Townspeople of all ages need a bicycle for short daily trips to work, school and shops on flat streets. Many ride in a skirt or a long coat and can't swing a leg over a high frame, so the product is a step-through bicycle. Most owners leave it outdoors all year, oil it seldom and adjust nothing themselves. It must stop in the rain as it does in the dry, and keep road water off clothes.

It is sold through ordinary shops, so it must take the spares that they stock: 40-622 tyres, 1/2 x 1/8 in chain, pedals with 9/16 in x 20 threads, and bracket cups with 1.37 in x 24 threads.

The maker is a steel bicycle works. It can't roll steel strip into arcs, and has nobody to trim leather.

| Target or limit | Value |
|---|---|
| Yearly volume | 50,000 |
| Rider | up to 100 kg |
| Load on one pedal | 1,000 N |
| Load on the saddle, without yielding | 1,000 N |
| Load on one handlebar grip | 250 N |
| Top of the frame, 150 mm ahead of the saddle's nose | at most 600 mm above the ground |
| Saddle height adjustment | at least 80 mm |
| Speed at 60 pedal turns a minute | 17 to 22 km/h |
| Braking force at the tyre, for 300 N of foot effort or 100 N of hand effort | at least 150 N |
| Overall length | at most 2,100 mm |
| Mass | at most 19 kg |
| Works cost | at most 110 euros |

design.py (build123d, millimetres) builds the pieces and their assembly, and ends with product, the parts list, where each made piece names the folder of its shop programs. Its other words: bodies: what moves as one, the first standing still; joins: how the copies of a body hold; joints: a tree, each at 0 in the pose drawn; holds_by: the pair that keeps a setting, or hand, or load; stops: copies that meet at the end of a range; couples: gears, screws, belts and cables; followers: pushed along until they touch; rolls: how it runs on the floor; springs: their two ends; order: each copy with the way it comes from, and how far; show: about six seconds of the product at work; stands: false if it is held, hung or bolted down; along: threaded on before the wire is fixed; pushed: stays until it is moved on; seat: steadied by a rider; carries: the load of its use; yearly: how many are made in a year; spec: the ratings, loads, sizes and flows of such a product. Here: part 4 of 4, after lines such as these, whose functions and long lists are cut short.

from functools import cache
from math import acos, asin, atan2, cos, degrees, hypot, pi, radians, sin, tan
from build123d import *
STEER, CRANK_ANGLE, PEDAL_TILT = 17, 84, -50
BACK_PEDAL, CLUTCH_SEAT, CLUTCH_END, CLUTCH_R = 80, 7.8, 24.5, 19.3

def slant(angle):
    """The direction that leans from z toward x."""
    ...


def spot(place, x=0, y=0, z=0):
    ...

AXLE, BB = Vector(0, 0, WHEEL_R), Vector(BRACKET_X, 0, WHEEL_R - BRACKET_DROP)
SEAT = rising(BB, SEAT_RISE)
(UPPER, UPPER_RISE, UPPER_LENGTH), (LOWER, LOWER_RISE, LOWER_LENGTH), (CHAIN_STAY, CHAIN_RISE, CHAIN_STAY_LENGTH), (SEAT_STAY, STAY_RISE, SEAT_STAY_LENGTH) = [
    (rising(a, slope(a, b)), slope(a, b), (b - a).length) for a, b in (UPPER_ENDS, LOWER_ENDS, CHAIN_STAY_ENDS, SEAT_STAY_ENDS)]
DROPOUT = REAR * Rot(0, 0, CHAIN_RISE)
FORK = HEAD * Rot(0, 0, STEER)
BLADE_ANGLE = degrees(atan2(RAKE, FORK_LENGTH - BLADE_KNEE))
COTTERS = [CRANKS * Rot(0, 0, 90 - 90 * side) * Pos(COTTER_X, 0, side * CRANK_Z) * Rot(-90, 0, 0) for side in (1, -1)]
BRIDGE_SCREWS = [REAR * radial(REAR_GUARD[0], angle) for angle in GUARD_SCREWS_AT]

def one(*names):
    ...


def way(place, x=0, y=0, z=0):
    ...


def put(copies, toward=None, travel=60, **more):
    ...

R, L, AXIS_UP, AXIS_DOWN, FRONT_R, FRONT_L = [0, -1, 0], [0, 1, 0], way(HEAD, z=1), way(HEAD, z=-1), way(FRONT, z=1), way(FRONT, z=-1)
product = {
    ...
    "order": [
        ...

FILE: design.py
        put("Dropout-1", R), put("Dropout-2", L), put("Seat stay-1", R), put("Seat stay-2", L), put("Seat stay bridge-1", way(SEAT_STAY, z=-1), 200), put("Dynamo bracket-1", way(SEAT_STAY, 1)),
        put("Head cup-1", AXIS_UP), put("Head cup-2", AXIS_DOWN), put("@fork", AXIS_DOWN, 200),
        *[put(copy, AXIS_UP) for copy in one("Head ball ring", "Top race", "Key washer", "Head locknut")],
        put("Fixed cup-1", R), put("Bracket ball ring-1", L, 90), put("Spindle-1", L, 130), put("Bracket ball ring-2", L), put("Adjusting cup-1", L), put("Lockring-1", L),
        put("@right crank", R), put("Left crank-1", L),
        *[put(f"{name}-{n}", way(place, z=z)) for n, place in enumerate(COTTERS, 1) for name, z in (("Cotter", 1), ("Cotter washer", -1), ("Cotter nut", -1))],
        put("@rear guard", [-1, 0, 0], 450), *[put(f"{name}-{n}", way(place, z=z), 30) for n, place in enumerate(BRIDGE_SCREWS, 1) for name, z in (("Bridge screw", -1), ("Bridge nut", 1))],
        put("@rear wheel", path=[spot(DROPOUT, -28) - AXLE, spot(DROPOUT, y=-450) - AXLE]), put("Chain-1", in_place="wound"),
        *[put(f"{name}-{n}", side) for n, side in ((1, R), (2, L)) for name in ("Rear washer", "Rear axle nut")],
        put("Arm clip-1", in_place="opened"), put("Arm spacer-1", way(DROPOUT, y=-1), 20), put("Arm bolt-1", L), put("Arm nut-1", R, 12),
        put("Chain guard spacer-1", R), put("Chain guard-1", [1, 0, 0], 520), put("Chain guard screw-1", R), put("Chain guard screw-2", R), put("Chain guard nut-1", L, 12),
        put("Crown washer-2", way(FORK, -1), 20), put("@front guard", AXIS_DOWN, 450), put("Crown washer-1", way(FORK, 1)), put("Crown bolt-1", way(FORK, 1)), put("Crown nut-1", way(FORK, -1), 20),
        put("@front wheel", way(FORK, *-slant(-BLADE_ANGLE)), 450), *[put(f"{name}-{n}", side) for n, side in ((1, FRONT_R), (2, FRONT_L)) for name in ("Tab washer", "Front washer", "Front axle nut")],

        put("@stem", AXIS_UP, 130), put("Seat post-1", way(SEAT, z=1), 160), put("Post plug-1", way(SEAT, z=1)), put("Binder bolt-1", R), put("Binder nut-1", L), put("@saddle", way(SEAT, z=1)),
        put("@pedal 1", R), put("@pedal 2", L),
    ],
    "show": [
        {"move": {"steering": -STEER}, "seconds": 0.7},
        {"move": {"cranks": 360, "right pedal": -360, "left pedal": -360}, "seconds": 3, "steady": True},
        {"move": {"back-pedal": BACK_PEDAL - 10}, "seconds": 0.6},
        {"move": {"back-pedal": 0, "steering": -STEER - 35}, "seconds": 0.8},
        {"move": {"steering": 35 - STEER}, "seconds": 1},
    ],
    "carries": [{"on": ["Saddle top-1"], "newtons": 1000}],
    "spec": {"size": [1880, None, None], "grams": 17000, "use": "bicycle, outdoor",
             "loads": [{"on": "Pedal body-2", "newtons": 1000, "way": [0, 0, -1]}, {"on": "Grip-1", "newtons": 250, "way": [0, 0, -1]}]},
    "seat": "Saddle top-1",
    "stands": False,  # it has no stand: the rider holds it up, or it leans on a wall
}
